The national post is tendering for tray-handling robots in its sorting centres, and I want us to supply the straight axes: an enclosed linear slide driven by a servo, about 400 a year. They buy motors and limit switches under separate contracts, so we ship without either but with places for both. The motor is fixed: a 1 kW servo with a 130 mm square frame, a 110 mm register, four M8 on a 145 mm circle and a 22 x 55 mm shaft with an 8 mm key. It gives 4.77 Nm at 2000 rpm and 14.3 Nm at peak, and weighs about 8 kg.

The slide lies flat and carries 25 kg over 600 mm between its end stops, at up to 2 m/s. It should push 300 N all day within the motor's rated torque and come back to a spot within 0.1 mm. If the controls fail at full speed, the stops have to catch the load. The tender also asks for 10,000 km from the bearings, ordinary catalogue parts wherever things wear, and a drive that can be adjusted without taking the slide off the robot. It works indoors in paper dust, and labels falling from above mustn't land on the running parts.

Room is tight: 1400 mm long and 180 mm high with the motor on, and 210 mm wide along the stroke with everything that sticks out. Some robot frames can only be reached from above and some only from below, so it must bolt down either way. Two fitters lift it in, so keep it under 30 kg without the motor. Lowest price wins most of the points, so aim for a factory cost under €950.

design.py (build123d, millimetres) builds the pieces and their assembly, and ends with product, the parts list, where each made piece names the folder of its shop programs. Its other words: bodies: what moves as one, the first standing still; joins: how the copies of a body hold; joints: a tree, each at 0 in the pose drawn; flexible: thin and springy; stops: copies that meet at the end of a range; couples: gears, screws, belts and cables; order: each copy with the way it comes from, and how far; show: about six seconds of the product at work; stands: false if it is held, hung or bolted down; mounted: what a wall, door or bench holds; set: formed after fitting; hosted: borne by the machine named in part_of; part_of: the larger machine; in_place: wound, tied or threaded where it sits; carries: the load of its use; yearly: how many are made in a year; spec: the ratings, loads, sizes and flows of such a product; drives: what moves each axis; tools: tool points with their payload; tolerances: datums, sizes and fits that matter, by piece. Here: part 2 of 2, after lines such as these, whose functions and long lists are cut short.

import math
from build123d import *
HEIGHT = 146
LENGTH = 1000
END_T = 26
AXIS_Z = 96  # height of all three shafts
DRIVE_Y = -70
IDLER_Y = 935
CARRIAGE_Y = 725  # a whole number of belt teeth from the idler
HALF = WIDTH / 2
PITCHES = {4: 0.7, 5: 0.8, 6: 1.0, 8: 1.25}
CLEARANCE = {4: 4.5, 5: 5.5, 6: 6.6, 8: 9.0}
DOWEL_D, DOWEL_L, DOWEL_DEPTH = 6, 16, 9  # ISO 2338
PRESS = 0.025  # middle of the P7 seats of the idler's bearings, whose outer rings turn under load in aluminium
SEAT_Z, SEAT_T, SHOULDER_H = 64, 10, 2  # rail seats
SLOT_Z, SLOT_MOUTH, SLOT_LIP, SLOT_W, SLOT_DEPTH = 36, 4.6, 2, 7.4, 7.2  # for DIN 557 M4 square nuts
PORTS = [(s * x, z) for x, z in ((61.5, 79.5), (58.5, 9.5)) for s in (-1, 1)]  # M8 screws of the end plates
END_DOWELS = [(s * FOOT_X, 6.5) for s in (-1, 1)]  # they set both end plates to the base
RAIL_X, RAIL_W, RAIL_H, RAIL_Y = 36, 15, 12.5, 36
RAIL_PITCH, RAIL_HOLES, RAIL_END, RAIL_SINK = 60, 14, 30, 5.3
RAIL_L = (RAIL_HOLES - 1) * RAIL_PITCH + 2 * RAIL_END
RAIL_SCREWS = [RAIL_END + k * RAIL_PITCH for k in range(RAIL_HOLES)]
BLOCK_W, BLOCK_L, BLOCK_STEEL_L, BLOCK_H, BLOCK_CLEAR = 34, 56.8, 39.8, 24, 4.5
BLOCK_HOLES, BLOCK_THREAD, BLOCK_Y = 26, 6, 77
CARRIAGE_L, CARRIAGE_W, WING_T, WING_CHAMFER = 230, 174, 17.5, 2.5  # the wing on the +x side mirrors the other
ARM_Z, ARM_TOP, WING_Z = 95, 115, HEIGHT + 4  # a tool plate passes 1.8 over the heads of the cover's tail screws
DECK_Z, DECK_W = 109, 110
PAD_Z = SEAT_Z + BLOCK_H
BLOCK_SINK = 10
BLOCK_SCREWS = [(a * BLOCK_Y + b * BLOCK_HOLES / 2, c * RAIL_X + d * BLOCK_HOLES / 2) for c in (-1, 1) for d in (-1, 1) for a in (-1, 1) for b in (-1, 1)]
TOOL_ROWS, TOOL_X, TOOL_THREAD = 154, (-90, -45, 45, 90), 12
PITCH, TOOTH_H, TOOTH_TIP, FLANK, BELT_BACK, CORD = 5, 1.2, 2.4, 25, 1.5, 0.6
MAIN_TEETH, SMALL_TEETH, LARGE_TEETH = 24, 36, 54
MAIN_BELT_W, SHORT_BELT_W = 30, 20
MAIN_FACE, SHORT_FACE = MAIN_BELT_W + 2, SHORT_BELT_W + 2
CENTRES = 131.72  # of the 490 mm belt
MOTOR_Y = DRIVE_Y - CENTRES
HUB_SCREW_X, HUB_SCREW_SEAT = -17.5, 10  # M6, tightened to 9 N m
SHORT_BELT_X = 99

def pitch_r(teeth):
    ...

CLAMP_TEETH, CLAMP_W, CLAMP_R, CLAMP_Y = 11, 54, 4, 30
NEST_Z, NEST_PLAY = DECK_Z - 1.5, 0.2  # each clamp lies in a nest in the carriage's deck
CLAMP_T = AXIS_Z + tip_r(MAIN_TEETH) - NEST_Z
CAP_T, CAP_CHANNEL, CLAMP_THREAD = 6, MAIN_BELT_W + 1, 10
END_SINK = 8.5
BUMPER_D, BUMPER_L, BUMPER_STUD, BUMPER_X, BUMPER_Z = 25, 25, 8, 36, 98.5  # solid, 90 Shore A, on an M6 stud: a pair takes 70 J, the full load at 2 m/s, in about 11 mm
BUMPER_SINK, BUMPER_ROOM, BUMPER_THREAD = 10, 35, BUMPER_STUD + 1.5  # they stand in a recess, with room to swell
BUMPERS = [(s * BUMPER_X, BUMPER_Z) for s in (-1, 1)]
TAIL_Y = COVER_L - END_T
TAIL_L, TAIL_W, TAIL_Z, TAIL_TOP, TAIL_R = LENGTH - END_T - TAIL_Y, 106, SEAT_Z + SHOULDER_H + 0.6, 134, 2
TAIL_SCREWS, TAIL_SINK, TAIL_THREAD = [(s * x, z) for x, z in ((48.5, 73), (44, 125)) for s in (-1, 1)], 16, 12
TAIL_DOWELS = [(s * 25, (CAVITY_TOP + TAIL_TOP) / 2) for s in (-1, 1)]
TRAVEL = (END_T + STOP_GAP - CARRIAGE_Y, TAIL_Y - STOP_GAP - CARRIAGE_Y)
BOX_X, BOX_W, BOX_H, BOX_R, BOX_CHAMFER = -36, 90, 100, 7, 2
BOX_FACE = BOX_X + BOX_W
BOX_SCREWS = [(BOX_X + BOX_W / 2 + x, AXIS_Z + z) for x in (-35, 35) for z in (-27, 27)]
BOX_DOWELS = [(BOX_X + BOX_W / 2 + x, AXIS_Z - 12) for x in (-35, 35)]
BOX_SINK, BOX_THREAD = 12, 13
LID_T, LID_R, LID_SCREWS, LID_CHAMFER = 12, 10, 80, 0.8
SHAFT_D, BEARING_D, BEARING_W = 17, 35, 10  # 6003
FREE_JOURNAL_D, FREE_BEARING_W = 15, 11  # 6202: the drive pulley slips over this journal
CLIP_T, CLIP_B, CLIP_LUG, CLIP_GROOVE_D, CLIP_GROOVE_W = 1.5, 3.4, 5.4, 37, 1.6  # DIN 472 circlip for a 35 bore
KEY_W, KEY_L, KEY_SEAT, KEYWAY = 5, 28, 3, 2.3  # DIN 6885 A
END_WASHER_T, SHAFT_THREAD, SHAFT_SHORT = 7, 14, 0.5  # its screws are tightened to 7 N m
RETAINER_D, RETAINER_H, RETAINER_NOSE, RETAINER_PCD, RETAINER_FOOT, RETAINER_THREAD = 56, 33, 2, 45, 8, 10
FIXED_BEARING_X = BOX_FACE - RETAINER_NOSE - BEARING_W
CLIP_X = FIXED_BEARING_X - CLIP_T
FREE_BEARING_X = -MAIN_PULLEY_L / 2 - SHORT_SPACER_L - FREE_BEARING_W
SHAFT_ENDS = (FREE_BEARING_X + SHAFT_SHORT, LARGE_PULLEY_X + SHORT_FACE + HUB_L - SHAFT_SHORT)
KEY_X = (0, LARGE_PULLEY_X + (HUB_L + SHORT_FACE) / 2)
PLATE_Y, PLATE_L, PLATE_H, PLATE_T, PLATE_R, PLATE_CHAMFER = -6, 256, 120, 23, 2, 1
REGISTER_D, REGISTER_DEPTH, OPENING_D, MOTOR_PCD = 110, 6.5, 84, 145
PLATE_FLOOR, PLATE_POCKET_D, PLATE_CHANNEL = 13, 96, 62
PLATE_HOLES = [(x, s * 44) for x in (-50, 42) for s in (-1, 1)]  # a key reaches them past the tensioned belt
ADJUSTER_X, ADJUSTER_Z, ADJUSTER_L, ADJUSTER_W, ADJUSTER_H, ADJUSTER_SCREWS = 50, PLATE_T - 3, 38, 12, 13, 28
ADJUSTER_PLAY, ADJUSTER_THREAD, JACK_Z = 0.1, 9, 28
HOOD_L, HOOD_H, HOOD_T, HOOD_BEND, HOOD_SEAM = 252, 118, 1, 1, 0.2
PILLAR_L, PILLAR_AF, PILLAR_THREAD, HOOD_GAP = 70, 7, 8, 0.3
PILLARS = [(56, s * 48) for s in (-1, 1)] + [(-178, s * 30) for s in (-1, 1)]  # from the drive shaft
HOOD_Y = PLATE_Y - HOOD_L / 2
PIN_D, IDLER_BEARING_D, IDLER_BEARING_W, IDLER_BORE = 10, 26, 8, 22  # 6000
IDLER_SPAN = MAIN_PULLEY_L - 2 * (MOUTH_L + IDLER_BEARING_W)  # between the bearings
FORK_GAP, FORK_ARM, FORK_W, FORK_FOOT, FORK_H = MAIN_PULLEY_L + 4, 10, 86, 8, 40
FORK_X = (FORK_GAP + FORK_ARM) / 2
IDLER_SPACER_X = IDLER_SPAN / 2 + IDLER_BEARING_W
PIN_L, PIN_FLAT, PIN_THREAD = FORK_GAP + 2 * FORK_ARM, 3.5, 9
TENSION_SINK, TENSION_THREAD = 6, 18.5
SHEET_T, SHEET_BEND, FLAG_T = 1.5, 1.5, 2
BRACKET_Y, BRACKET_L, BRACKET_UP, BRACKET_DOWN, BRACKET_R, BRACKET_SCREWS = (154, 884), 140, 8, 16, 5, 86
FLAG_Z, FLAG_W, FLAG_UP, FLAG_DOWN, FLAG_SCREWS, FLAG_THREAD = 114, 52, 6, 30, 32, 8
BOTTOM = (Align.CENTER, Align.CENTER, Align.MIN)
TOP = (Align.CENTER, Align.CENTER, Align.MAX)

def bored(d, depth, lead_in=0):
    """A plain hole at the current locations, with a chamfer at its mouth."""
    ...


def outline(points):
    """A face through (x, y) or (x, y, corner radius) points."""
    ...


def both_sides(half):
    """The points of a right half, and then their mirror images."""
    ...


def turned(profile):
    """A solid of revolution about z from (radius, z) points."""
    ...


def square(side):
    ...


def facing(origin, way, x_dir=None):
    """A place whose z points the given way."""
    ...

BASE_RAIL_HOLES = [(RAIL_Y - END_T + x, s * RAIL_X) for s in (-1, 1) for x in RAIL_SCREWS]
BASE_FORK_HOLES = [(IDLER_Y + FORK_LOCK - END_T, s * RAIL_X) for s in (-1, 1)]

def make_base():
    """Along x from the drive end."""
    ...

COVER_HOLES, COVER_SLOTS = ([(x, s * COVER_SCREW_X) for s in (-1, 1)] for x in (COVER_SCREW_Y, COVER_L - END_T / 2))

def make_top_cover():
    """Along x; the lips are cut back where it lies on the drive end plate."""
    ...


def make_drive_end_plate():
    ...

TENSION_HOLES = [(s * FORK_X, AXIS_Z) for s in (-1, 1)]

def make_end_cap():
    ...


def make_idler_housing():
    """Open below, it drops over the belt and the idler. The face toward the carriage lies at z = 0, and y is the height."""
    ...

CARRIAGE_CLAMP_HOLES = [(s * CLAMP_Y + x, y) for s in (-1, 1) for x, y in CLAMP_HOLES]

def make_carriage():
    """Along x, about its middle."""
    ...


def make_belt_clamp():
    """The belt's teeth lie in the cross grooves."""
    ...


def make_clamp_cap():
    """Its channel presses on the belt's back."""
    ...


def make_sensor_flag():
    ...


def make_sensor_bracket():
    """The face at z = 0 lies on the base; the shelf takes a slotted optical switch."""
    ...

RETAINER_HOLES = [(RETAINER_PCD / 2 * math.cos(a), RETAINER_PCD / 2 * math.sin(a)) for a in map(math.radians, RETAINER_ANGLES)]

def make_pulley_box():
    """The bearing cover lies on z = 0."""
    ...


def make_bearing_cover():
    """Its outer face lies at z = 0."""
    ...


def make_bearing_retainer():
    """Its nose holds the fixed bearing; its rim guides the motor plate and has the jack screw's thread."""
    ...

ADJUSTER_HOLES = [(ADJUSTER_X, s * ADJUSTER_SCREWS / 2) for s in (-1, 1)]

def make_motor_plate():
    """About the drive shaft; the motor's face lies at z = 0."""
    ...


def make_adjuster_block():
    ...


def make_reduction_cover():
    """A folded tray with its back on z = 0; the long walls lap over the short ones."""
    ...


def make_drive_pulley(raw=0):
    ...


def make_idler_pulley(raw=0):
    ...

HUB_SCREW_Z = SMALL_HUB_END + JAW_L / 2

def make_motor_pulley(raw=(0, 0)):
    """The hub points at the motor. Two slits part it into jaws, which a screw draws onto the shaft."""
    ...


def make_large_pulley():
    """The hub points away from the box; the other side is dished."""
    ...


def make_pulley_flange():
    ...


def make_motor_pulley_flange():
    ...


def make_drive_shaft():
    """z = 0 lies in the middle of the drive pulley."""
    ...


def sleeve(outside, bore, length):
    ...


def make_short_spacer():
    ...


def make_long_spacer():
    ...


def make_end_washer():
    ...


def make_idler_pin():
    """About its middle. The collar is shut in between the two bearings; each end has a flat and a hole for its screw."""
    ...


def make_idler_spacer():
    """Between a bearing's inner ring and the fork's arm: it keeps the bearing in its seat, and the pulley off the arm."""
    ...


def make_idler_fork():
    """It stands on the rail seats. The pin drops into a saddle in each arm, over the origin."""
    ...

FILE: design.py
# ---------------------------------------------------------------- Bought parts
def make_belt(teeth_a, teeth_b, centres, width):
    """A toothed belt round wheel a at the origin and wheel b at +x, with a tooth in the middle of each wrap."""
    a, b = pitch_r(teeth_a), pitch_r(teeth_b)
    up = math.acos((a - b) / centres)
    wrap, strand = b * up, centres * math.sin(up)
    half = wrap + strand + a * (math.pi - up)
    count = round(2 * half / PITCH)

    def point(s, depth):
        """s along the cords from the far side of wheel b, and depth inside them."""
        side, s = (1, s) if s <= half else (-1, 2 * half - s)
        along = min(max(s - wrap, 0), strand)
        x, r, angle = (centres, b, min(s, wrap) / b) if along < strand else (0, a, up + (s - wrap - strand) / a)
        along %= strand
        return x + (r - depth) * math.cos(angle) - along * math.sin(angle), side * ((r - depth) * math.sin(angle) + along * math.cos(angle))

    root, tip = TOOTH_TIP / 2 + TOOTH_H * math.tan(math.radians(FLANK)), CORD + TOOTH_H - 0.05
    tooth = ((-root, CORD), (-TOOTH_TIP / 2, tip), (TOOTH_TIP / 2, tip), (root, CORD))
    inside = Wire.make_polygon([point(k * 2 * half / count + s, depth) for k in range(count) for s, depth in tooth])
    back = BELT_BACK - CORD
    corners = [(x + (r + back) * math.cos(up), s * (r + back) * math.sin(up)) for x, r, s in ((0, a, 1), (centres, b, 1), (centres, b, -1), (0, a, -1))]
    with BuildLine() as outside:
        Line(corners[0], corners[1])
        ThreePointArc(corners[1], (centres + b + back, 0), corners[2])
        Line(corners[2], corners[3])
        ThreePointArc(corners[3], (-a - back, 0), corners[0])
    with BuildPart() as part:
        extrude(Pos(0, 0, -width / 2) * Face(outside.wire(), [inside]), amount=width, dir=(0, 0, 1), clean=False)
    return part.part


def rail_section(gap=0):
    side, top = RAIL_W / 2 + gap, RAIL_H + gap
    return outline(both_sides([(side, 0), (side, 4), (side - 2, 6), (side - 2, 7.5), (side, 9.5), (side, top - 1), (side - 1, top)]))


def make_rail():
    with BuildPart() as part:
        with BuildSketch(Plane.YZ):
            add(rail_section())
        extrude(amount=RAIL_L)
        with Locations(*[(x, 0, RAIL_H) for x in RAIL_SCREWS]):
            bored(CLEARANCE[4], RAIL_H)
            bored(7.5, RAIL_SINK)
    return part.part


def make_ball_block():
    """A steel body between two end caps, with a grease nipple."""
    with BuildPart() as part:
        with Locations((0, 0, BLOCK_CLEAR)):
            Box(BLOCK_STEEL_L, BLOCK_W, BLOCK_H - BLOCK_CLEAR, align=BOTTOM)
            Box(BLOCK_L, BLOCK_W - 1, BLOCK_H - BLOCK_CLEAR - 0.6, align=BOTTOM)
        with Locations(facing((-BLOCK_L / 2, 0, BLOCK_H - 5.5), (-1, 0, 0))):
            Cylinder(2.5, 5.7, align=BOTTOM)
        with BuildSketch(Plane.YZ):
            add(rail_section(0.04))
        extrude(amount=BLOCK_L, both=True, mode=Mode.SUBTRACT)
        with Locations(*[(x, y, BLOCK_H) for x, y in square(BLOCK_HOLES)]):
            bored(4, BLOCK_THREAD)
    return part.part


def make_bearing(bore, outside, width):
    """Inner and outer ring."""
    split = bore + 0.32 * (outside - bore)
    return sleeve(split, bore, width), sleeve(outside, split + 0.4, width)


def make_circlip():
    """As it sits in its groove; the lugs have holes for the pliers."""
    outside, lugs = CLIP_GROOVE_D / 2, [(CLIP_GROOVE_D / 2 - CLIP_LUG + 1.3, s * 6) for s in (-1, 1)]
    with BuildPart() as part:
        with BuildSketch():
            Circle(outside)
            with Locations((0.6, 0)):
                Circle(outside - CLIP_B + 0.6, mode=Mode.SUBTRACT)
            with Locations(*lugs):
                Circle(CLIP_LUG / 2)
                Circle(1.25, mode=Mode.SUBTRACT)
            with Locations((outside, 0)):
                Rectangle(outside, 8, mode=Mode.SUBTRACT)
        extrude(amount=CLIP_T)
    return part.part


def make_screw(head, size, length, socket, depth):
    """head: (radius, z) points from the shank up to the top face."""
    tip = 0.12 * size if size < 5 else 0.6
    with BuildPart() as part:
        add(turned([(0, -length), (size / 2 - tip, -length), (size / 2, tip - length), *head, (0, head[-1][1])]))
        with BuildSketch(Plane.XY.offset(head[-1][1])):
            RegularPolygon(socket / 2, 6, major_radius=False)
        extrude(amount=-depth, mode=Mode.SUBTRACT)
    return part.part


def make_cap_screw(size, length):
    head, socket = {4: (7, 3), 5: (8.5, 4), 6: (10, 5), 8: (13, 6)}[size]
    return make_screw([(size / 2, 0), (head / 2, 0), (head / 2, 0.9 * size), (0.45 * head, size)], size, length, socket, 0.55 * size)


def make_countersunk_screw(size, length):
    return make_screw([(size / 2, -0.62 * size), (1.12 * size, 0)], size, length, {4: 2.5, 6: 4, 8: 5}[size], 0.44 * size)


def make_button_screw(length):
    return make_screw([(2, 0), (3.8, 0), (3.8, 0.33), (3.45, 0.9), (2.7, 1.65), (1.55, 2.2)], 4, length, 2.5, 1.3)


def make_hexagon(across, height):
    with BuildPart() as part:
        with BuildSketch():
            RegularPolygon(across / 2, 6, major_radius=False)
        extrude(amount=height)
    return part.part


def make_pillar():
    with BuildPart() as part:
        add(make_hexagon(PILLAR_AF, PILLAR_L))
        Cylinder(4 / 2, PILLAR_THREAD, align=TOP)
        with Locations((0, 0, PILLAR_L)):
            bored(4, PILLAR_THREAD + 2)
    return part.part


NUT_AF, NUT_T = 7, 3.2  # DIN 557 M4


def make_square_nut():
    with BuildPart() as part:
        Box(NUT_AF, NUT_AF, NUT_T, align=BOTTOM)
        Hole(4 / 2)
    return part.part


def make_bumper():
    with BuildPart() as part:
        Cylinder(BUMPER_D / 2, BUMPER_L, align=BOTTOM)
        fillet(part.edges().group_by(Axis.Z)[-1], 1.5)
        Cylinder(6 / 2, BUMPER_STUD, align=TOP)
        chamfer(part.edges().group_by(Axis.Z)[0], 0.6)
    return part.part


def make_key():
    with BuildPart() as part:
        with BuildSketch():
            SlotOverall(KEY_L, KEY_W)
        extrude(amount=KEY_W)
    return part.part


def make_dowel():
    with BuildPart() as part:
        Cylinder(DOWEL_D / 2, DOWEL_L, align=BOTTOM)
        chamfer(part.edges().filter_by(GeomType.CIRCLE), 0.6)
    return part.part


# ---------------------------------------------------------------- Assembly
LEFT, RIGHT, NEAR, FAR, UP, DOWN = (-1, 0, 0), (1, 0, 0), (0, -1, 0), (0, 1, 0), (0, 0, 1), (0, 0, -1)


def lengthwise(x, y, z):
    """The place of a piece that is built along x."""
    return Location((x, y, z), (0, 0, 90))


def on_axis(y, x, way=RIGHT):
    """A place on the shaft that crosses the module at y."""
    return facing((x, y, AXIS_Z), way, FAR)


if __name__ == "__main__":
    carriage_at = lengthwise(0, CARRIAGE_Y, 0)
    base_at = lengthwise(0, END_T, 0)
    drive_plate_at, end_cap_at = facing((0, END_T, 0), NEAR, RIGHT), facing((0, LENGTH - END_T, 0), FAR, LEFT)
    housing_at = facing((0, TAIL_Y, 0), FAR, LEFT)
    shaft_at, plate_at = on_axis(DRIVE_Y, 0), on_axis(DRIVE_Y, BOX_FACE)
    idler_at, motor_at = on_axis(IDLER_Y, 0), on_axis(MOTOR_Y, SHORT_BELT_X)
    hood_at = on_axis(HOOD_Y, BOX_FACE + PLATE_T + PILLAR_L + HOOD_T, way=LEFT)
    fork_at = Pos(0, IDLER_Y, SEAT_Z)
    flag_at = facing((-CARRIAGE_W / 2 - FLAG_T, CARRIAGE_Y, FLAG_Z), RIGHT, FAR)
    brackets_at = [facing((-HALF, y, SLOT_Z), LEFT, NEAR) for y in BRACKET_Y]
    bracket_screws = [at * Pos(s * BRACKET_SCREWS / 2, 0, 0) for at in brackets_at for s in (-1, 1)]
    bumpers_at = [at * facing((x, y, BUMPER_SINK), DOWN) for at in (drive_plate_at, housing_at) for x, y in BUMPERS]
    shaft_ends = [shaft_at * facing((0, 0, FREE_BEARING_X), DOWN), shaft_at * Pos(0, 0, SHAFT_ENDS[1] + SHAFT_SHORT)]
    fixed_bearing_at, free_bearing_at = shaft_at * Pos(0, 0, FIXED_BEARING_X), shaft_at * Pos(0, 0, FREE_BEARING_X)
    idler_bearings = [idler_at * Pos(0, 0, z) for z in (-IDLER_SPAN / 2 - IDLER_BEARING_W, IDLER_SPAN / 2)]
    flanges_at = [at * facing((0, 0, s * MAIN_FACE / 2), (0, 0, s)) for at in (shaft_at, idler_at) for s in (-1, 1)]
    motor_flanges_at = [motor_at * facing((0, 0, s * SHORT_FACE / 2), (0, 0, s)) for s in (-1, 1)]

    rail, block, clamp, cap = make_rail(), make_ball_block(), make_belt_clamp(), make_clamp_cap()
    main_flange, motor_flange, bracket, end_washer = make_pulley_flange(), make_motor_pulley_flange(), make_sensor_bracket(), make_end_washer()
    bumper, key, dowel, pillar, square_nut = make_bumper(), make_key(), make_dowel(), make_pillar(), make_square_nut()
    drive_inner, drive_outer = make_bearing(SHAFT_D, BEARING_D, BEARING_W)
    free_inner, free_outer = make_bearing(FREE_JOURNAL_D, BEARING_D, FREE_BEARING_W)
    idler_inner, idler_outer = make_bearing(PIN_D, IDLER_BEARING_D, IDLER_BEARING_W)
    idler_spacer = make_idler_spacer()
    m4x16, m4x20, m5x20, m5x40, m6x25, m8x35 = (make_cap_screw(*size) for size in ((4, 16), (4, 20), (5, 20), (5, 40), (6, 25), (8, 35)))
    sunk4, sunk6, sunk8 = (make_countersunk_screw(*size) for size in ((4, 12), (6, 20), (8, 25)))
    button, long_button = make_button_screw(8), make_button_screw(12)
    washer5, washer6 = sleeve(10, 5.3, 1), sleeve(12, 6.4, 1.6)

    assembly = Compound(children=[
        base_at * make_base(),  # Base-1
        lengthwise(0, 0, 0) * make_top_cover(),  # Top cover-1
        *[lengthwise(0, 0, HEIGHT) * Pos(x, y, 0) * sunk4 for x, y in COVER_HOLES],  # Cover screw
        *[lengthwise(0, 0, HEIGHT) * Pos(x, y, 0) * long_button for x, y in COVER_SLOTS],  # Cover tail screw
        drive_plate_at * make_drive_end_plate(),  # Drive end plate-1
        end_cap_at * make_end_cap(),  # End cap-1
        housing_at * make_idler_housing(),  # Idler housing-1
        *[end_cap_at * Pos(x, y, END_T - TAIL_SINK) * m5x20 for x, y in TAIL_SCREWS],  # Housing screw
        *[at * Pos(x, y, END_T - END_SINK) * m8x35 for at in (drive_plate_at, end_cap_at) for x, y in PORTS],  # End screw
        *[at * Pos(x, y, -DOWEL_L / 2) * dowel for at in (drive_plate_at, end_cap_at) for x, y in END_DOWELS],  # End dowel
        *[end_cap_at * Pos(x, y, -DOWEL_L / 2) * dowel for x, y in TAIL_DOWELS],  # Housing dowel
        *[at * bumper for at in bumpers_at],  # Bumper
        *[lengthwise(s * RAIL_X, RAIL_Y, SEAT_Z) * rail for s in (-1, 1)],  # Guide rail
        *[base_at * Pos(x, y, SEAT_Z + RAIL_H - RAIL_SINK) * m4x16 for x, y in BASE_RAIL_HOLES],  # Rail screw
        *[Location((s * RAIL_X, CARRIAGE_Y + t * BLOCK_Y, SEAT_Z), (0, 0, -90 * t)) * block for s in (-1, 1) for t in (-1, 1)],  # Ball block
        carriage_at * make_carriage(),  # Carriage-1
        *[carriage_at * Pos(x, y, DECK_Z - BLOCK_SINK) * m4x16 for x, y in BLOCK_SCREWS],  # Block screw
        *[carriage_at * Pos(s * CLAMP_Y, 0, NEST_Z) * clamp for s in (-1, 1)],  # Belt clamp
        *[carriage_at * Pos(s * CLAMP_Y, 0, NEST_Z + CLAMP_T) * cap for s in (-1, 1)],  # Clamp cap
        *[carriage_at * Pos(x, y, NEST_Z + CLAMP_T + CAP_T) * m4x20 for x, y in CARRIAGE_CLAMP_HOLES],  # Clamp screw, thread lock
        flag_at * make_sensor_flag(),  # Sensor flag-1
        *[flag_at * facing((s * FLAG_SCREWS / 2, 0, 0), DOWN) * button for s in (-1, 1)],  # Flag screw, thread lock
        *[at * bracket for at in brackets_at],  # Sensor bracket
        *[at * Pos(0, 0, SHEET_T) * button for at in bracket_screws],  # Bracket screw
        *[at * Pos(0, 0, -SLOT_LIP - NUT_T) * square_nut for at in bracket_screws],  # Slot nut
        on_axis(DRIVE_Y, BOX_X) * make_pulley_box(),  # Pulley box-1
        *[facing((x, END_T - BOX_SINK, z), FAR) * m6x25 for x, z in BOX_SCREWS],  # Box screw
        *[facing((x, -DOWEL_L / 2, z), FAR) * dowel for x, z in BOX_DOWELS],  # Box dowel
        on_axis(DRIVE_Y, BOX_X - LID_T) * make_bearing_cover(),  # Bearing cover-1
        *[on_axis(DRIVE_Y, BOX_X - LID_T, way=LEFT) * Pos(x, y, 0) * sunk8 for x, y in square(LID_SCREWS)],  # Bearing cover screw
        on_axis(DRIVE_Y, CLIP_X) * make_circlip(),  # Circlip-1
        plate_at * make_bearing_retainer(),  # Bearing retainer-1
        *[plate_at * Pos(x, y, RETAINER_FOOT) * m4x16 for x, y in RETAINER_HOLES],  # Retainer screw
        shaft_at * make_drive_shaft(),  # Drive shaft-1
        fixed_bearing_at * drive_inner,  # Drive bearing inner ring-1
        fixed_bearing_at * drive_outer,  # Drive bearing outer ring-1
        free_bearing_at * free_inner,  # Free bearing inner ring-1
        free_bearing_at * free_outer,  # Free bearing outer ring-1
        *[shaft_at * facing((SHAFT_D / 2 - KEY_SEAT, 0, z), RIGHT, UP) * key for z in KEY_X],  # Key
        shaft_at * make_drive_pulley(),  # Drive pulley-1
        shaft_at * Pos(0, 0, FREE_BEARING_X + FREE_BEARING_W) * make_short_spacer(),  # Short spacer-1
        shaft_at * Pos(0, 0, FIXED_BEARING_X + BEARING_W) * make_long_spacer(),  # Long spacer-1
        on_axis(DRIVE_Y, SHORT_BELT_X, way=LEFT) * make_large_pulley(),  # Large pulley-1
        *[at * end_washer for at in shaft_ends],  # End washer
        *[at * Pos(0, 0, END_WASHER_T) * sunk6 for at in shaft_ends],  # Shaft screw, thread lock
        *[at * main_flange for at in flanges_at],  # Pulley flange
        on_axis(DRIVE_Y, 0) * make_belt(MAIN_TEETH, MAIN_TEETH, IDLER_Y - DRIVE_Y, MAIN_BELT_W),  # Main belt-1
        fork_at * make_idler_fork(),  # Idler fork-1
        *[base_at * Pos(x, y, SEAT_Z + FORK_FOOT) * washer5 for x, y in BASE_FORK_HOLES],  # Fork washer
        *[base_at * Pos(x, y, SEAT_Z + FORK_FOOT + 1) * m5x20 for x, y in BASE_FORK_HOLES],  # Fork screw
        *[end_cap_at * Pos(x, y, END_T - TENSION_SINK) * m5x40 for x, y in TENSION_HOLES],  # Tension screw
        idler_at * make_idler_pin(),  # Idler pin-1
        *[Pos(s * FORK_X, IDLER_Y, AXIS_Z + PIN_FLAT) * m4x16 for s in (-1, 1)],  # Pin screw, thread lock
        idler_at * make_idler_pulley(),  # Idler pulley-1
        *[at * idler_inner for at in idler_bearings],  # Idler bearing inner ring
        *[at * idler_outer for at in idler_bearings],  # Idler bearing outer ring
        *[idler_at * facing((0, 0, s * IDLER_SPACER_X), (0, 0, s)) * idler_spacer for s in (-1, 1)],  # Idler spacer
        plate_at * make_motor_plate(),  # Motor plate-1
        *[plate_at * Pos(x, y, PLATE_FLOOR) * washer6 for x, y in PLATE_HOLES],  # Plate washer
        *[plate_at * Pos(x, y, PLATE_FLOOR + 1.6) * m6x25 for x, y in PLATE_HOLES],  # Plate screw
        plate_at * Location((ADJUSTER_X, 0, ADJUSTER_Z), (0, 0, 90)) * make_adjuster_block(),  # Adjuster block-1
        *[plate_at * Pos(x, y, ADJUSTER_Z + ADJUSTER_H) * m4x20 for x, y in ADJUSTER_HOLES],  # Adjuster screw
        plate_at * facing((ADJUSTER_X + ADJUSTER_W / 2, 0, JACK_Z), RIGHT) * m5x40,  # Jack screw, thread lock-1
        motor_at * make_motor_pulley(),  # Motor pulley-1
        *[at * motor_flange for at in motor_flanges_at],  # Motor pulley flange
        motor_at * facing((HUB_SCREW_X, HUB_SCREW_SEAT, HUB_SCREW_Z), FAR) * m6x25,  # Hub screw, thread lock-1
        on_axis(MOTOR_Y, SHORT_BELT_X) * make_belt(SMALL_TEETH, LARGE_TEETH, CENTRES, SHORT_BELT_W),  # Reduction belt-1
        *[plate_at * Pos(x, y, PLATE_T) * pillar for x, y in PILLARS],  # Pillar
        hood_at * make_reduction_cover(),  # Reduction cover-1
        *[plate_at * Pos(x, y, PLATE_T + PILLAR_L + HOOD_T) * button for x, y in PILLARS],  # Reduction cover screw
    ])


# ---------------------------------------------------------------- Product
def made(folder, material, finish):
    return {"folder": folder, "material": material, "finish": finish}


def copies(name, *numbers):
    return [f"{name}-{n}" for n in numbers]


def every(name, count):
    return copies(name, *range(1, count + 1))


def put(names, way=None, travel=None):
    step = {"put": [names] if isinstance(names, str) else names}
    return step | {"from": way, "travel": travel} if way else step


def thread(size, start, end, male=False):
    return {"male": male, "d": size, "pitch": PITCHES[size], "from": start, "to": end}


def dowel_holes(places, z):
    return [{"at": [x, y, z], "size": "H7", "position": 0.02} for x, y in places]


EXTRUDED, MILLED, STEEL, STAINLESS = "aluminium 6063-T6", "aluminium 6061-T6", "free-cutting steel 11SMnPb30", "stainless steel 304"
ANODISED, BLACKENED, BRIGHT = "anodised aluminium", "blackened steel", "zinc steel"
GUIDE = "EG15 profile rail guide, size 15, with two ball blocks"
IDLER_BEARING = "ball bearing 6000-2RS C3"  # the wider clearance allows for its P7 seat
LEAD = MAIN_TEETH * PITCH * SMALL_TEETH / LARGE_TEETH  # mm a motor turn
RATED_TORQUE, PEAK_TORQUE = 4.77, 14.3  # N m of the 1 kW, 2000 rpm servo that the module is laid out for
PAYLOAD, THRUST = 25, 300  # kg, and N within the servo's rated torque

product = {
    "name": "Enclosed belt-driven linear module (robot axis), 135 mm wide",
    "yearly": 400,
    "pieces": {
        "Base": made("base", EXTRUDED, ANODISED),
        "Top cover": made("top_cover", EXTRUDED, ANODISED),
        "Carriage": made("carriage", EXTRUDED, ANODISED),
        "Drive end plate": made("drive_end_plate", MILLED, ANODISED),
        "End cap": made("end_cap", MILLED, ANODISED),
        "Idler housing": made("idler_housing", MILLED, ANODISED),
        "Pulley box": made("pulley_box", MILLED, ANODISED),
        "Bearing cover": made("bearing_cover", MILLED, ANODISED),
        "Bearing retainer": made("bearing_retainer", MILLED, ANODISED),
        "Motor plate": made("motor_plate", MILLED, ANODISED),
        "Idler fork": made("idler_fork", MILLED, ANODISED),
        "Belt clamp": made("belt_clamp", MILLED, ANODISED),
        "Clamp cap": made("clamp_cap", MILLED, ANODISED),
        "Drive pulley": made("drive_pulley", MILLED, "aluminium") | {"set": True},
        "Idler pulley": made("idler_pulley", MILLED, "aluminium") | {"set": True},
        "Large pulley": made("large_pulley", MILLED, ANODISED),
        "Motor pulley": made("motor_pulley", MILLED, "black anodised") | {"set": True},
        "Pulley flange": made("pulley_flange", "steel DC01", BLACKENED),
        "Motor pulley flange": made("motor_pulley_flange", "steel DC01", BLACKENED),
        "Drive shaft": made("drive_shaft", "steel C45", BLACKENED),
        "Idler pin": made("idler_pin", "steel C45", BLACKENED),
        "Short spacer": made("short_spacer", STEEL, BLACKENED),
        "Long spacer": made("long_spacer", STEEL, BLACKENED),
        "Idler spacer": made("idler_spacer", STEEL, BLACKENED),
        "End washer": made("end_washer", STEEL, BLACKENED),
        "Adjuster block": made("adjuster_block", "mild steel S235", BLACKENED),
        "Reduction cover": made("reduction_cover", STAINLESS, "polished stainless steel"),
        "Sensor bracket": made("sensor_bracket", STAINLESS, "stainless steel"),
        "Sensor flag": made("sensor_flag", STAINLESS, "stainless steel"),
        "Guide rail": {"bought": GUIDE, "material": "steel", "finish": "steel", "grams": 1050},
        "Ball block": {"bought": GUIDE, "material": "steel", "finish": "steel", "grams": 150,
                       "threads": [thread(4, [x, y, BLOCK_H], [x, y, BLOCK_H - BLOCK_THREAD]) for x, y in square(BLOCK_HOLES)]},
        "Main belt": {"bought": "toothed belt 30 AT5, steel cords, open, 2125 long", "material": "rubber", "finish": "black rubber", "grams": 212},
        "Reduction belt": {"bought": "endless toothed belt 20 AT5/490", "material": "rubber", "finish": "black rubber", "grams": 34},
        "Drive bearing inner ring": {"bought": "BEARING 6003"},
        "Drive bearing outer ring": {"bought": "BEARING 6003"},
        "Free bearing inner ring": {"bought": "BEARING 6202"},
        "Free bearing outer ring": {"bought": "BEARING 6202"},
        "Idler bearing inner ring": {"bought": IDLER_BEARING, "material": "steel", "finish": "steel", "grams": 6},
        "Idler bearing outer ring": {"bought": IDLER_BEARING, "material": "steel", "finish": "steel", "grams": 13},
        "Circlip": {"bought": "internal circlip DIN 472 35x1.5", "material": "spring steel", "finish": BLACKENED, "grams": 4, "flexible": True},
        "Bumper": {"bought": "solid polyurethane buffer 25 x 25, 90 Shore A, bonded to a steel plate with an M6 stud", "material": "rubber", "finish": "black rubber", "grams": 22,
                   "threads": [thread(6, [0, 0, 0], [0, 0, -BUMPER_STUD], True)]},
        "Key": {"bought": "parallel key DIN 6885 A 5x5x28", "material": "steel", "finish": "steel", "grams": 5},
        "Pillar": {"bought": "hexagon spacer M4 x 70, male and female", "material": "steel", "finish": "zinc steel", "grams": 23,
                   "threads": [thread(4, [0, 0, 0], [0, 0, -PILLAR_THREAD], True), thread(4, [0, 0, PILLAR_L], [0, 0, PILLAR_L - PILLAR_THREAD - 2])]},
        "Slot nut": {"bought": "square nut DIN 557 M4", "material": "steel", "finish": "zinc steel", "grams": 1, "threads": [thread(4, [0, 0, NUT_T], [0, 0, 0])]},
        **{name: {"bought": "ISO2338 6x16"} for name in ("Box dowel", "End dowel", "Housing dowel")},
        **{name: {"bought": "ISO4762 M4x16"} for name in ("Rail screw", "Block screw", "Pin screw, thread lock", "Retainer screw")},
        **{name: {"bought": "ISO4762 M4x20"} for name in ("Clamp screw, thread lock", "Adjuster screw")},
        **{name: {"bought": "ISO4762 M6x25"} for name in ("Box screw", "Plate screw", "Hub screw, thread lock")},
        **{name: {"bought": "ISO7380 M4x8", "finish": BRIGHT} for name in ("Flag screw, thread lock", "Bracket screw", "Reduction cover screw")},
        "End screw": {"bought": "ISO4762 M8x35", "finish": BRIGHT},
        "Fork screw": {"bought": "ISO4762 M5x20"},
        "Housing screw": {"bought": "ISO4762 M5x20"},
        "Cover tail screw": {"bought": "ISO7380 M4x12"},
        "Tension screw": {"bought": "ISO4762 M5x40", "finish": BRIGHT},
        "Cover screw": {"bought": "ISO10642 M4x12", "finish": BRIGHT},
        "Shaft screw, thread lock": {"bought": "ISO10642 M6x20"},
        "Bearing cover screw": {"bought": "ISO10642 M8x25", "finish": BRIGHT},
        "Jack screw, thread lock": {"bought": "ISO4762 M5x40", "finish": BRIGHT},
        "Fork washer": {"bought": "ISO7089 M5"},
        "Plate washer": {"bought": "ISO7089 M6"},
    },
    # The idler fork (10 mm), the motor plate (5 mm) and the sensor brackets slide to be set; they count as frame, with their screws tight
    "bodies": {
        "frame": ["Base-1"],
        "carriage": ["Carriage-1", "Sensor flag-1", *every("Ball block", 4), *every("Block screw", 16), *every("Belt clamp", 2), *every("Clamp cap", 2),
                     *every("Clamp screw, thread lock", 8), *every("Flag screw, thread lock", 2)],
        "drive shaft": ["Drive shaft-1", "Drive pulley-1", "Large pulley-1", "Short spacer-1", "Long spacer-1", "Drive bearing inner ring-1", "Free bearing inner ring-1",
                        *every("Key", 2), *every("End washer", 2), *every("Shaft screw, thread lock", 2), *copies("Pulley flange", 1, 2)],
        "idler": ["Idler pulley-1", *every("Idler bearing outer ring", 2), *copies("Pulley flange", 3, 4)],
        "input": ["Motor pulley-1", "Hub screw, thread lock-1", *every("Motor pulley flange", 2)],
    },
    "joins": [
        *[[f"Pulley flange-{2 * k + n}", f"{name} pulley-1", "stake"] for k, name in enumerate(("Drive", "Idler")) for n in (1, 2)],
        *[[name, "Motor pulley-1", "stake"] for name in every("Motor pulley flange", 2)],
        *[[f"{name} bearing inner ring-1", "Drive shaft-1", "press"] for name in ("Drive", "Free")],
        *[[name, "Idler pulley-1", "press"] for name in every("Idler bearing outer ring", 2)],  # with anaerobic retaining compound, against creep when warm
    ],
    "joints": [
        {"name": "travel", "type": "slide", "on": "frame", "moves": "carriage", "at": [0, CARRIAGE_Y, PAD_Z], "axis": FAR, "range": TRAVEL},
        {"name": "drive shaft", "type": "hinge", "on": "frame", "moves": "drive shaft", "at": [0, DRIVE_Y, AXIS_Z], "axis": LEFT},
        {"name": "idler", "type": "hinge", "on": "frame", "moves": "idler", "at": [0, IDLER_Y, AXIS_Z], "axis": LEFT},
        # The motor pulley turns on the shaft of the buyer's servo, until the carriage meets its bumpers.
        {"name": "input", "type": "hinge", "on": "frame", "moves": "input", "at": [SHORT_BELT_X, MOTOR_Y, AXIS_Z], "axis": LEFT, "hosted": True,
         "range": [360 * end / LEAD for end in TRAVEL]},
    ],
    "stops": [
        {"joint": "travel", "at": TRAVEL[0], "between": ["Carriage-1", "Bumper-1"]},
        {"joint": "travel", "at": TRAVEL[1], "between": ["Carriage-1", "Bumper-3"]},
    ],
    "couples": [
        # The clamps are no wheels: they grip the straight upper strand, which moves 120 mm a turn
        {"follows": "travel", "drive": "drive shaft", "ratio": MAIN_TEETH * PITCH / 360, "between": ["Belt clamp-1", "Drive pulley-1"], "belt": "Main belt-1"},
        {"follows": "idler", "drive": "drive shaft", "ratio": 1, "between": ["Idler pulley-1", "Drive pulley-1"], "belt": "Main belt-1"},
        {"follows": "drive shaft", "drive": "input", "ratio": SMALL_TEETH / LARGE_TEETH, "between": ["Large pulley-1", "Motor pulley-1"], "belt": "Reduction belt-1"},
    ],
    "order": [
        put("Base-1"),
        put(every("Guide rail", 2), UP, 40),
        put(every("Rail screw", 2 * RAIL_HOLES), UP, 40),
        put(every("Ball block", 4), FAR, 350),
        put("Carriage-1", UP, 20),
        put(every("Block screw", 16), UP, 30),
        put(every("Slot nut", 4), NEAR, LENGTH),
        put(copies("End dowel", 1, 2), NEAR, 15),
        put(copies("End dowel", 3, 4), FAR, 15),
        {"group": "drive end", "steps": [
            put("Pulley box-1"),
            put("Circlip-1", RIGHT, 20),
            put(every("Box dowel", 2), FAR, 15),
            put("Drive end plate-1", FAR, 15),
            put(every("Box screw", 4), FAR, 45),
            put(copies("Bumper", 1, 2), FAR, 25),
        ]},
        put("@drive end", NEAR, 50),
        put(copies("End screw", 1, 2, 3, 4), NEAR, 180),
        {"group": "shaft", "steps": [
            put("Drive shaft-1"),
            put(["Drive bearing inner ring-1", "Drive bearing outer ring-1"], RIGHT, 85),
            put("Key-1", FAR, 10),
        ]},
        put("@shaft", RIGHT, 110),
        put("Bearing retainer-1", RIGHT, 75),
        put(every("Retainer screw", 4), RIGHT, 50),

        {"group": "drive pulley", "steps": [put("Drive pulley-1"), put("Pulley flange-1", LEFT, 10), put("Pulley flange-2", RIGHT, 10)]},
        put("@drive pulley", LEFT, 90),
        put("Short spacer-1", LEFT, 60),
        put(["Free bearing inner ring-1", "Free bearing outer ring-1"], LEFT, 50),
        put("End washer-1", LEFT, 40),
        put("Shaft screw, thread lock-1", LEFT, 50),
        {"group": "idler pulley", "steps": [
            put("Idler pulley-1"),
            put("Pulley flange-3", LEFT, 10),
            put("Pulley flange-4", RIGHT, 10),
            put(["Idler bearing inner ring-1", "Idler bearing outer ring-1"], LEFT, 15),
            put("Idler pin-1", RIGHT, 55),
            put(["Idler bearing inner ring-2", "Idler bearing outer ring-2"], RIGHT, 30),
            put("Idler spacer-1", LEFT, 20),
            put("Idler spacer-2", RIGHT, 20),
        ]},
        {"group": "idler", "steps": [put("Idler fork-1"), put("@idler pulley", UP, 35), put(every("Pin screw, thread lock", 2), UP, 25)]},
        put("@idler", UP, 60),
        put(every("Fork washer", 2), UP, 60),
        put(every("Fork screw", 2), UP, 70),
        {"group": "end cap", "steps": [put("End cap-1"), put(every("Housing dowel", 2), NEAR, 15)]},
        put("@end cap", FAR, 40),
        put(copies("End screw", 5, 6, 7, 8), FAR, 50),
        put(every("Tension screw", 2), FAR, 55),
        put(every("Belt clamp", 2), UP, 45),
        {"put": ["Main belt-1"], "in_place": "threaded"},
        put("Bearing cover-1", LEFT, 40),
        put(every("Bearing cover screw", 4), LEFT, 45),
        put(every("Clamp cap", 2), UP, 40),
        put(every("Clamp screw, thread lock", 8), UP, 50),  # then the belt is drawn to 950 N a strand (the lower one sounds 48 Hz), and the fork is locked
        {"group": "housing", "steps": [put("Idler housing-1"), put(copies("Bumper", 3, 4), NEAR, 25)]},
        {"put": ["@housing"], "path": [[0, -DOWEL_DEPTH, 0], [0, 0, 90]]},
        put(every("Housing screw", 4), FAR, 45),
        put("Motor plate-1", RIGHT, 75),
        put(every("Plate washer", 4), RIGHT, 45),
        put(every("Plate screw", 4), RIGHT, 65),
        put("Adjuster block-1", RIGHT, 50),
        put(every("Adjuster screw", 2), RIGHT, 55),
        put("Jack screw, thread lock-1", FAR, 45),
        put("Long spacer-1", RIGHT, 75),
        put("Key-2", FAR, 10),
        put("Large pulley-1", RIGHT, 40),
        put("End washer-2", RIGHT, 10),
        put("Shaft screw, thread lock-2", RIGHT, 25),
        {"group": "motor pulley", "steps": [
            put("Motor pulley-1"),
            put("Motor pulley flange-1", LEFT, 25),
            put("Motor pulley flange-2", RIGHT, 10),
            put("Hub screw, thread lock-1", UP, 45),
        ]},
        put("@motor pulley", LEFT, 70),  # clamped on the servo's shaft, it comes in through the plate's opening
        {"put": ["Reduction belt-1"], "in_place": "wound"},  # endless: laid round the motor pulley, slid onto the large one, then jacked to 240 N a strand
        put(every("Pillar", 4), RIGHT, 45),
        put("Reduction cover-1", RIGHT, 80),
        put(every("Reduction cover screw", 4), RIGHT, 15),
        put("Sensor flag-1", LEFT, 10),
        put(every("Flag screw, thread lock", 2), LEFT, 15),
        put(every("Sensor bracket", 2), LEFT, 40),
        put(every("Bracket screw", 4), LEFT, 45),
        put("Top cover-1", UP, 40),
        put(every("Cover screw", 2), UP, 25),
        put(every("Cover tail screw", 2), UP, 25),
    ],
    "show": [
        {"move": {"input": 360 * y / LEAD}, "seconds": seconds} for y, seconds in ((-560, 1.7), (-300, 0.9), (-440, 0.7), (25, 1.8), (0, 0.7))
    ],
    "drives": [],  # a bare axis: the motor is the buyer's
    "tools": [{"on": "Carriage-1", "at": [-TOOL_ROWS / 2, CARRIAGE_Y, WING_Z], "payload_kg": PAYLOAD}],
    "carries": [{"on": ["Carriage-1"], "newtons": 250}],
    "stands": False,
    "mounted": ["Base-1"],
    "part_of": "Cartesian robot with its servo motor",
    "tolerances": {
        "Pulley box": {"general": "ISO 2768-mK", "features": [
            {"at": [-DRIVE_Y - DOWEL_DEPTH / 2, z - AXIS_Z, x - BOX_X], "size": "H7", "position": 0.02} for x, z in BOX_DOWELS]},
        "Drive end plate": {"general": "ISO 2768-mK", "features": dowel_holes(BOX_DOWELS, END_T - DOWEL_DEPTH / 2)},
        "End cap": {"general": "ISO 2768-mK", "features": dowel_holes(TAIL_DOWELS, DOWEL_DEPTH / 2)},
        "Idler housing": {"general": "ISO 2768-mK", "features": dowel_holes(TAIL_DOWELS, TAIL_L - DOWEL_DEPTH / 2)},
        "Idler pulley": {"general": "ISO 2768-mK", "features": [
            {"at": [(IDLER_BEARING_D - PRESS) / 2, 0, s * (IDLER_SPAN + IDLER_BEARING_W) / 2], "size": "JS7"} for s in (-1, 1)]},
    },
    "spec": {
        "grams": 21000,
        "mates": [["Motor plate-1", f"PCD {MOTOR_PCD}"]],
        # The torques are those of the buyer's servo
        "work": [{"drive": "input", "by": "motor", "out": "travel", "travel": TRAVEL[1] - TRAVEL[0], "newtons": THRUST, "rated": 1000 * RATED_TORQUE}],
        "loads": [{"joint": "input", "newton_metres": PEAK_TORQUE}],
    },
}
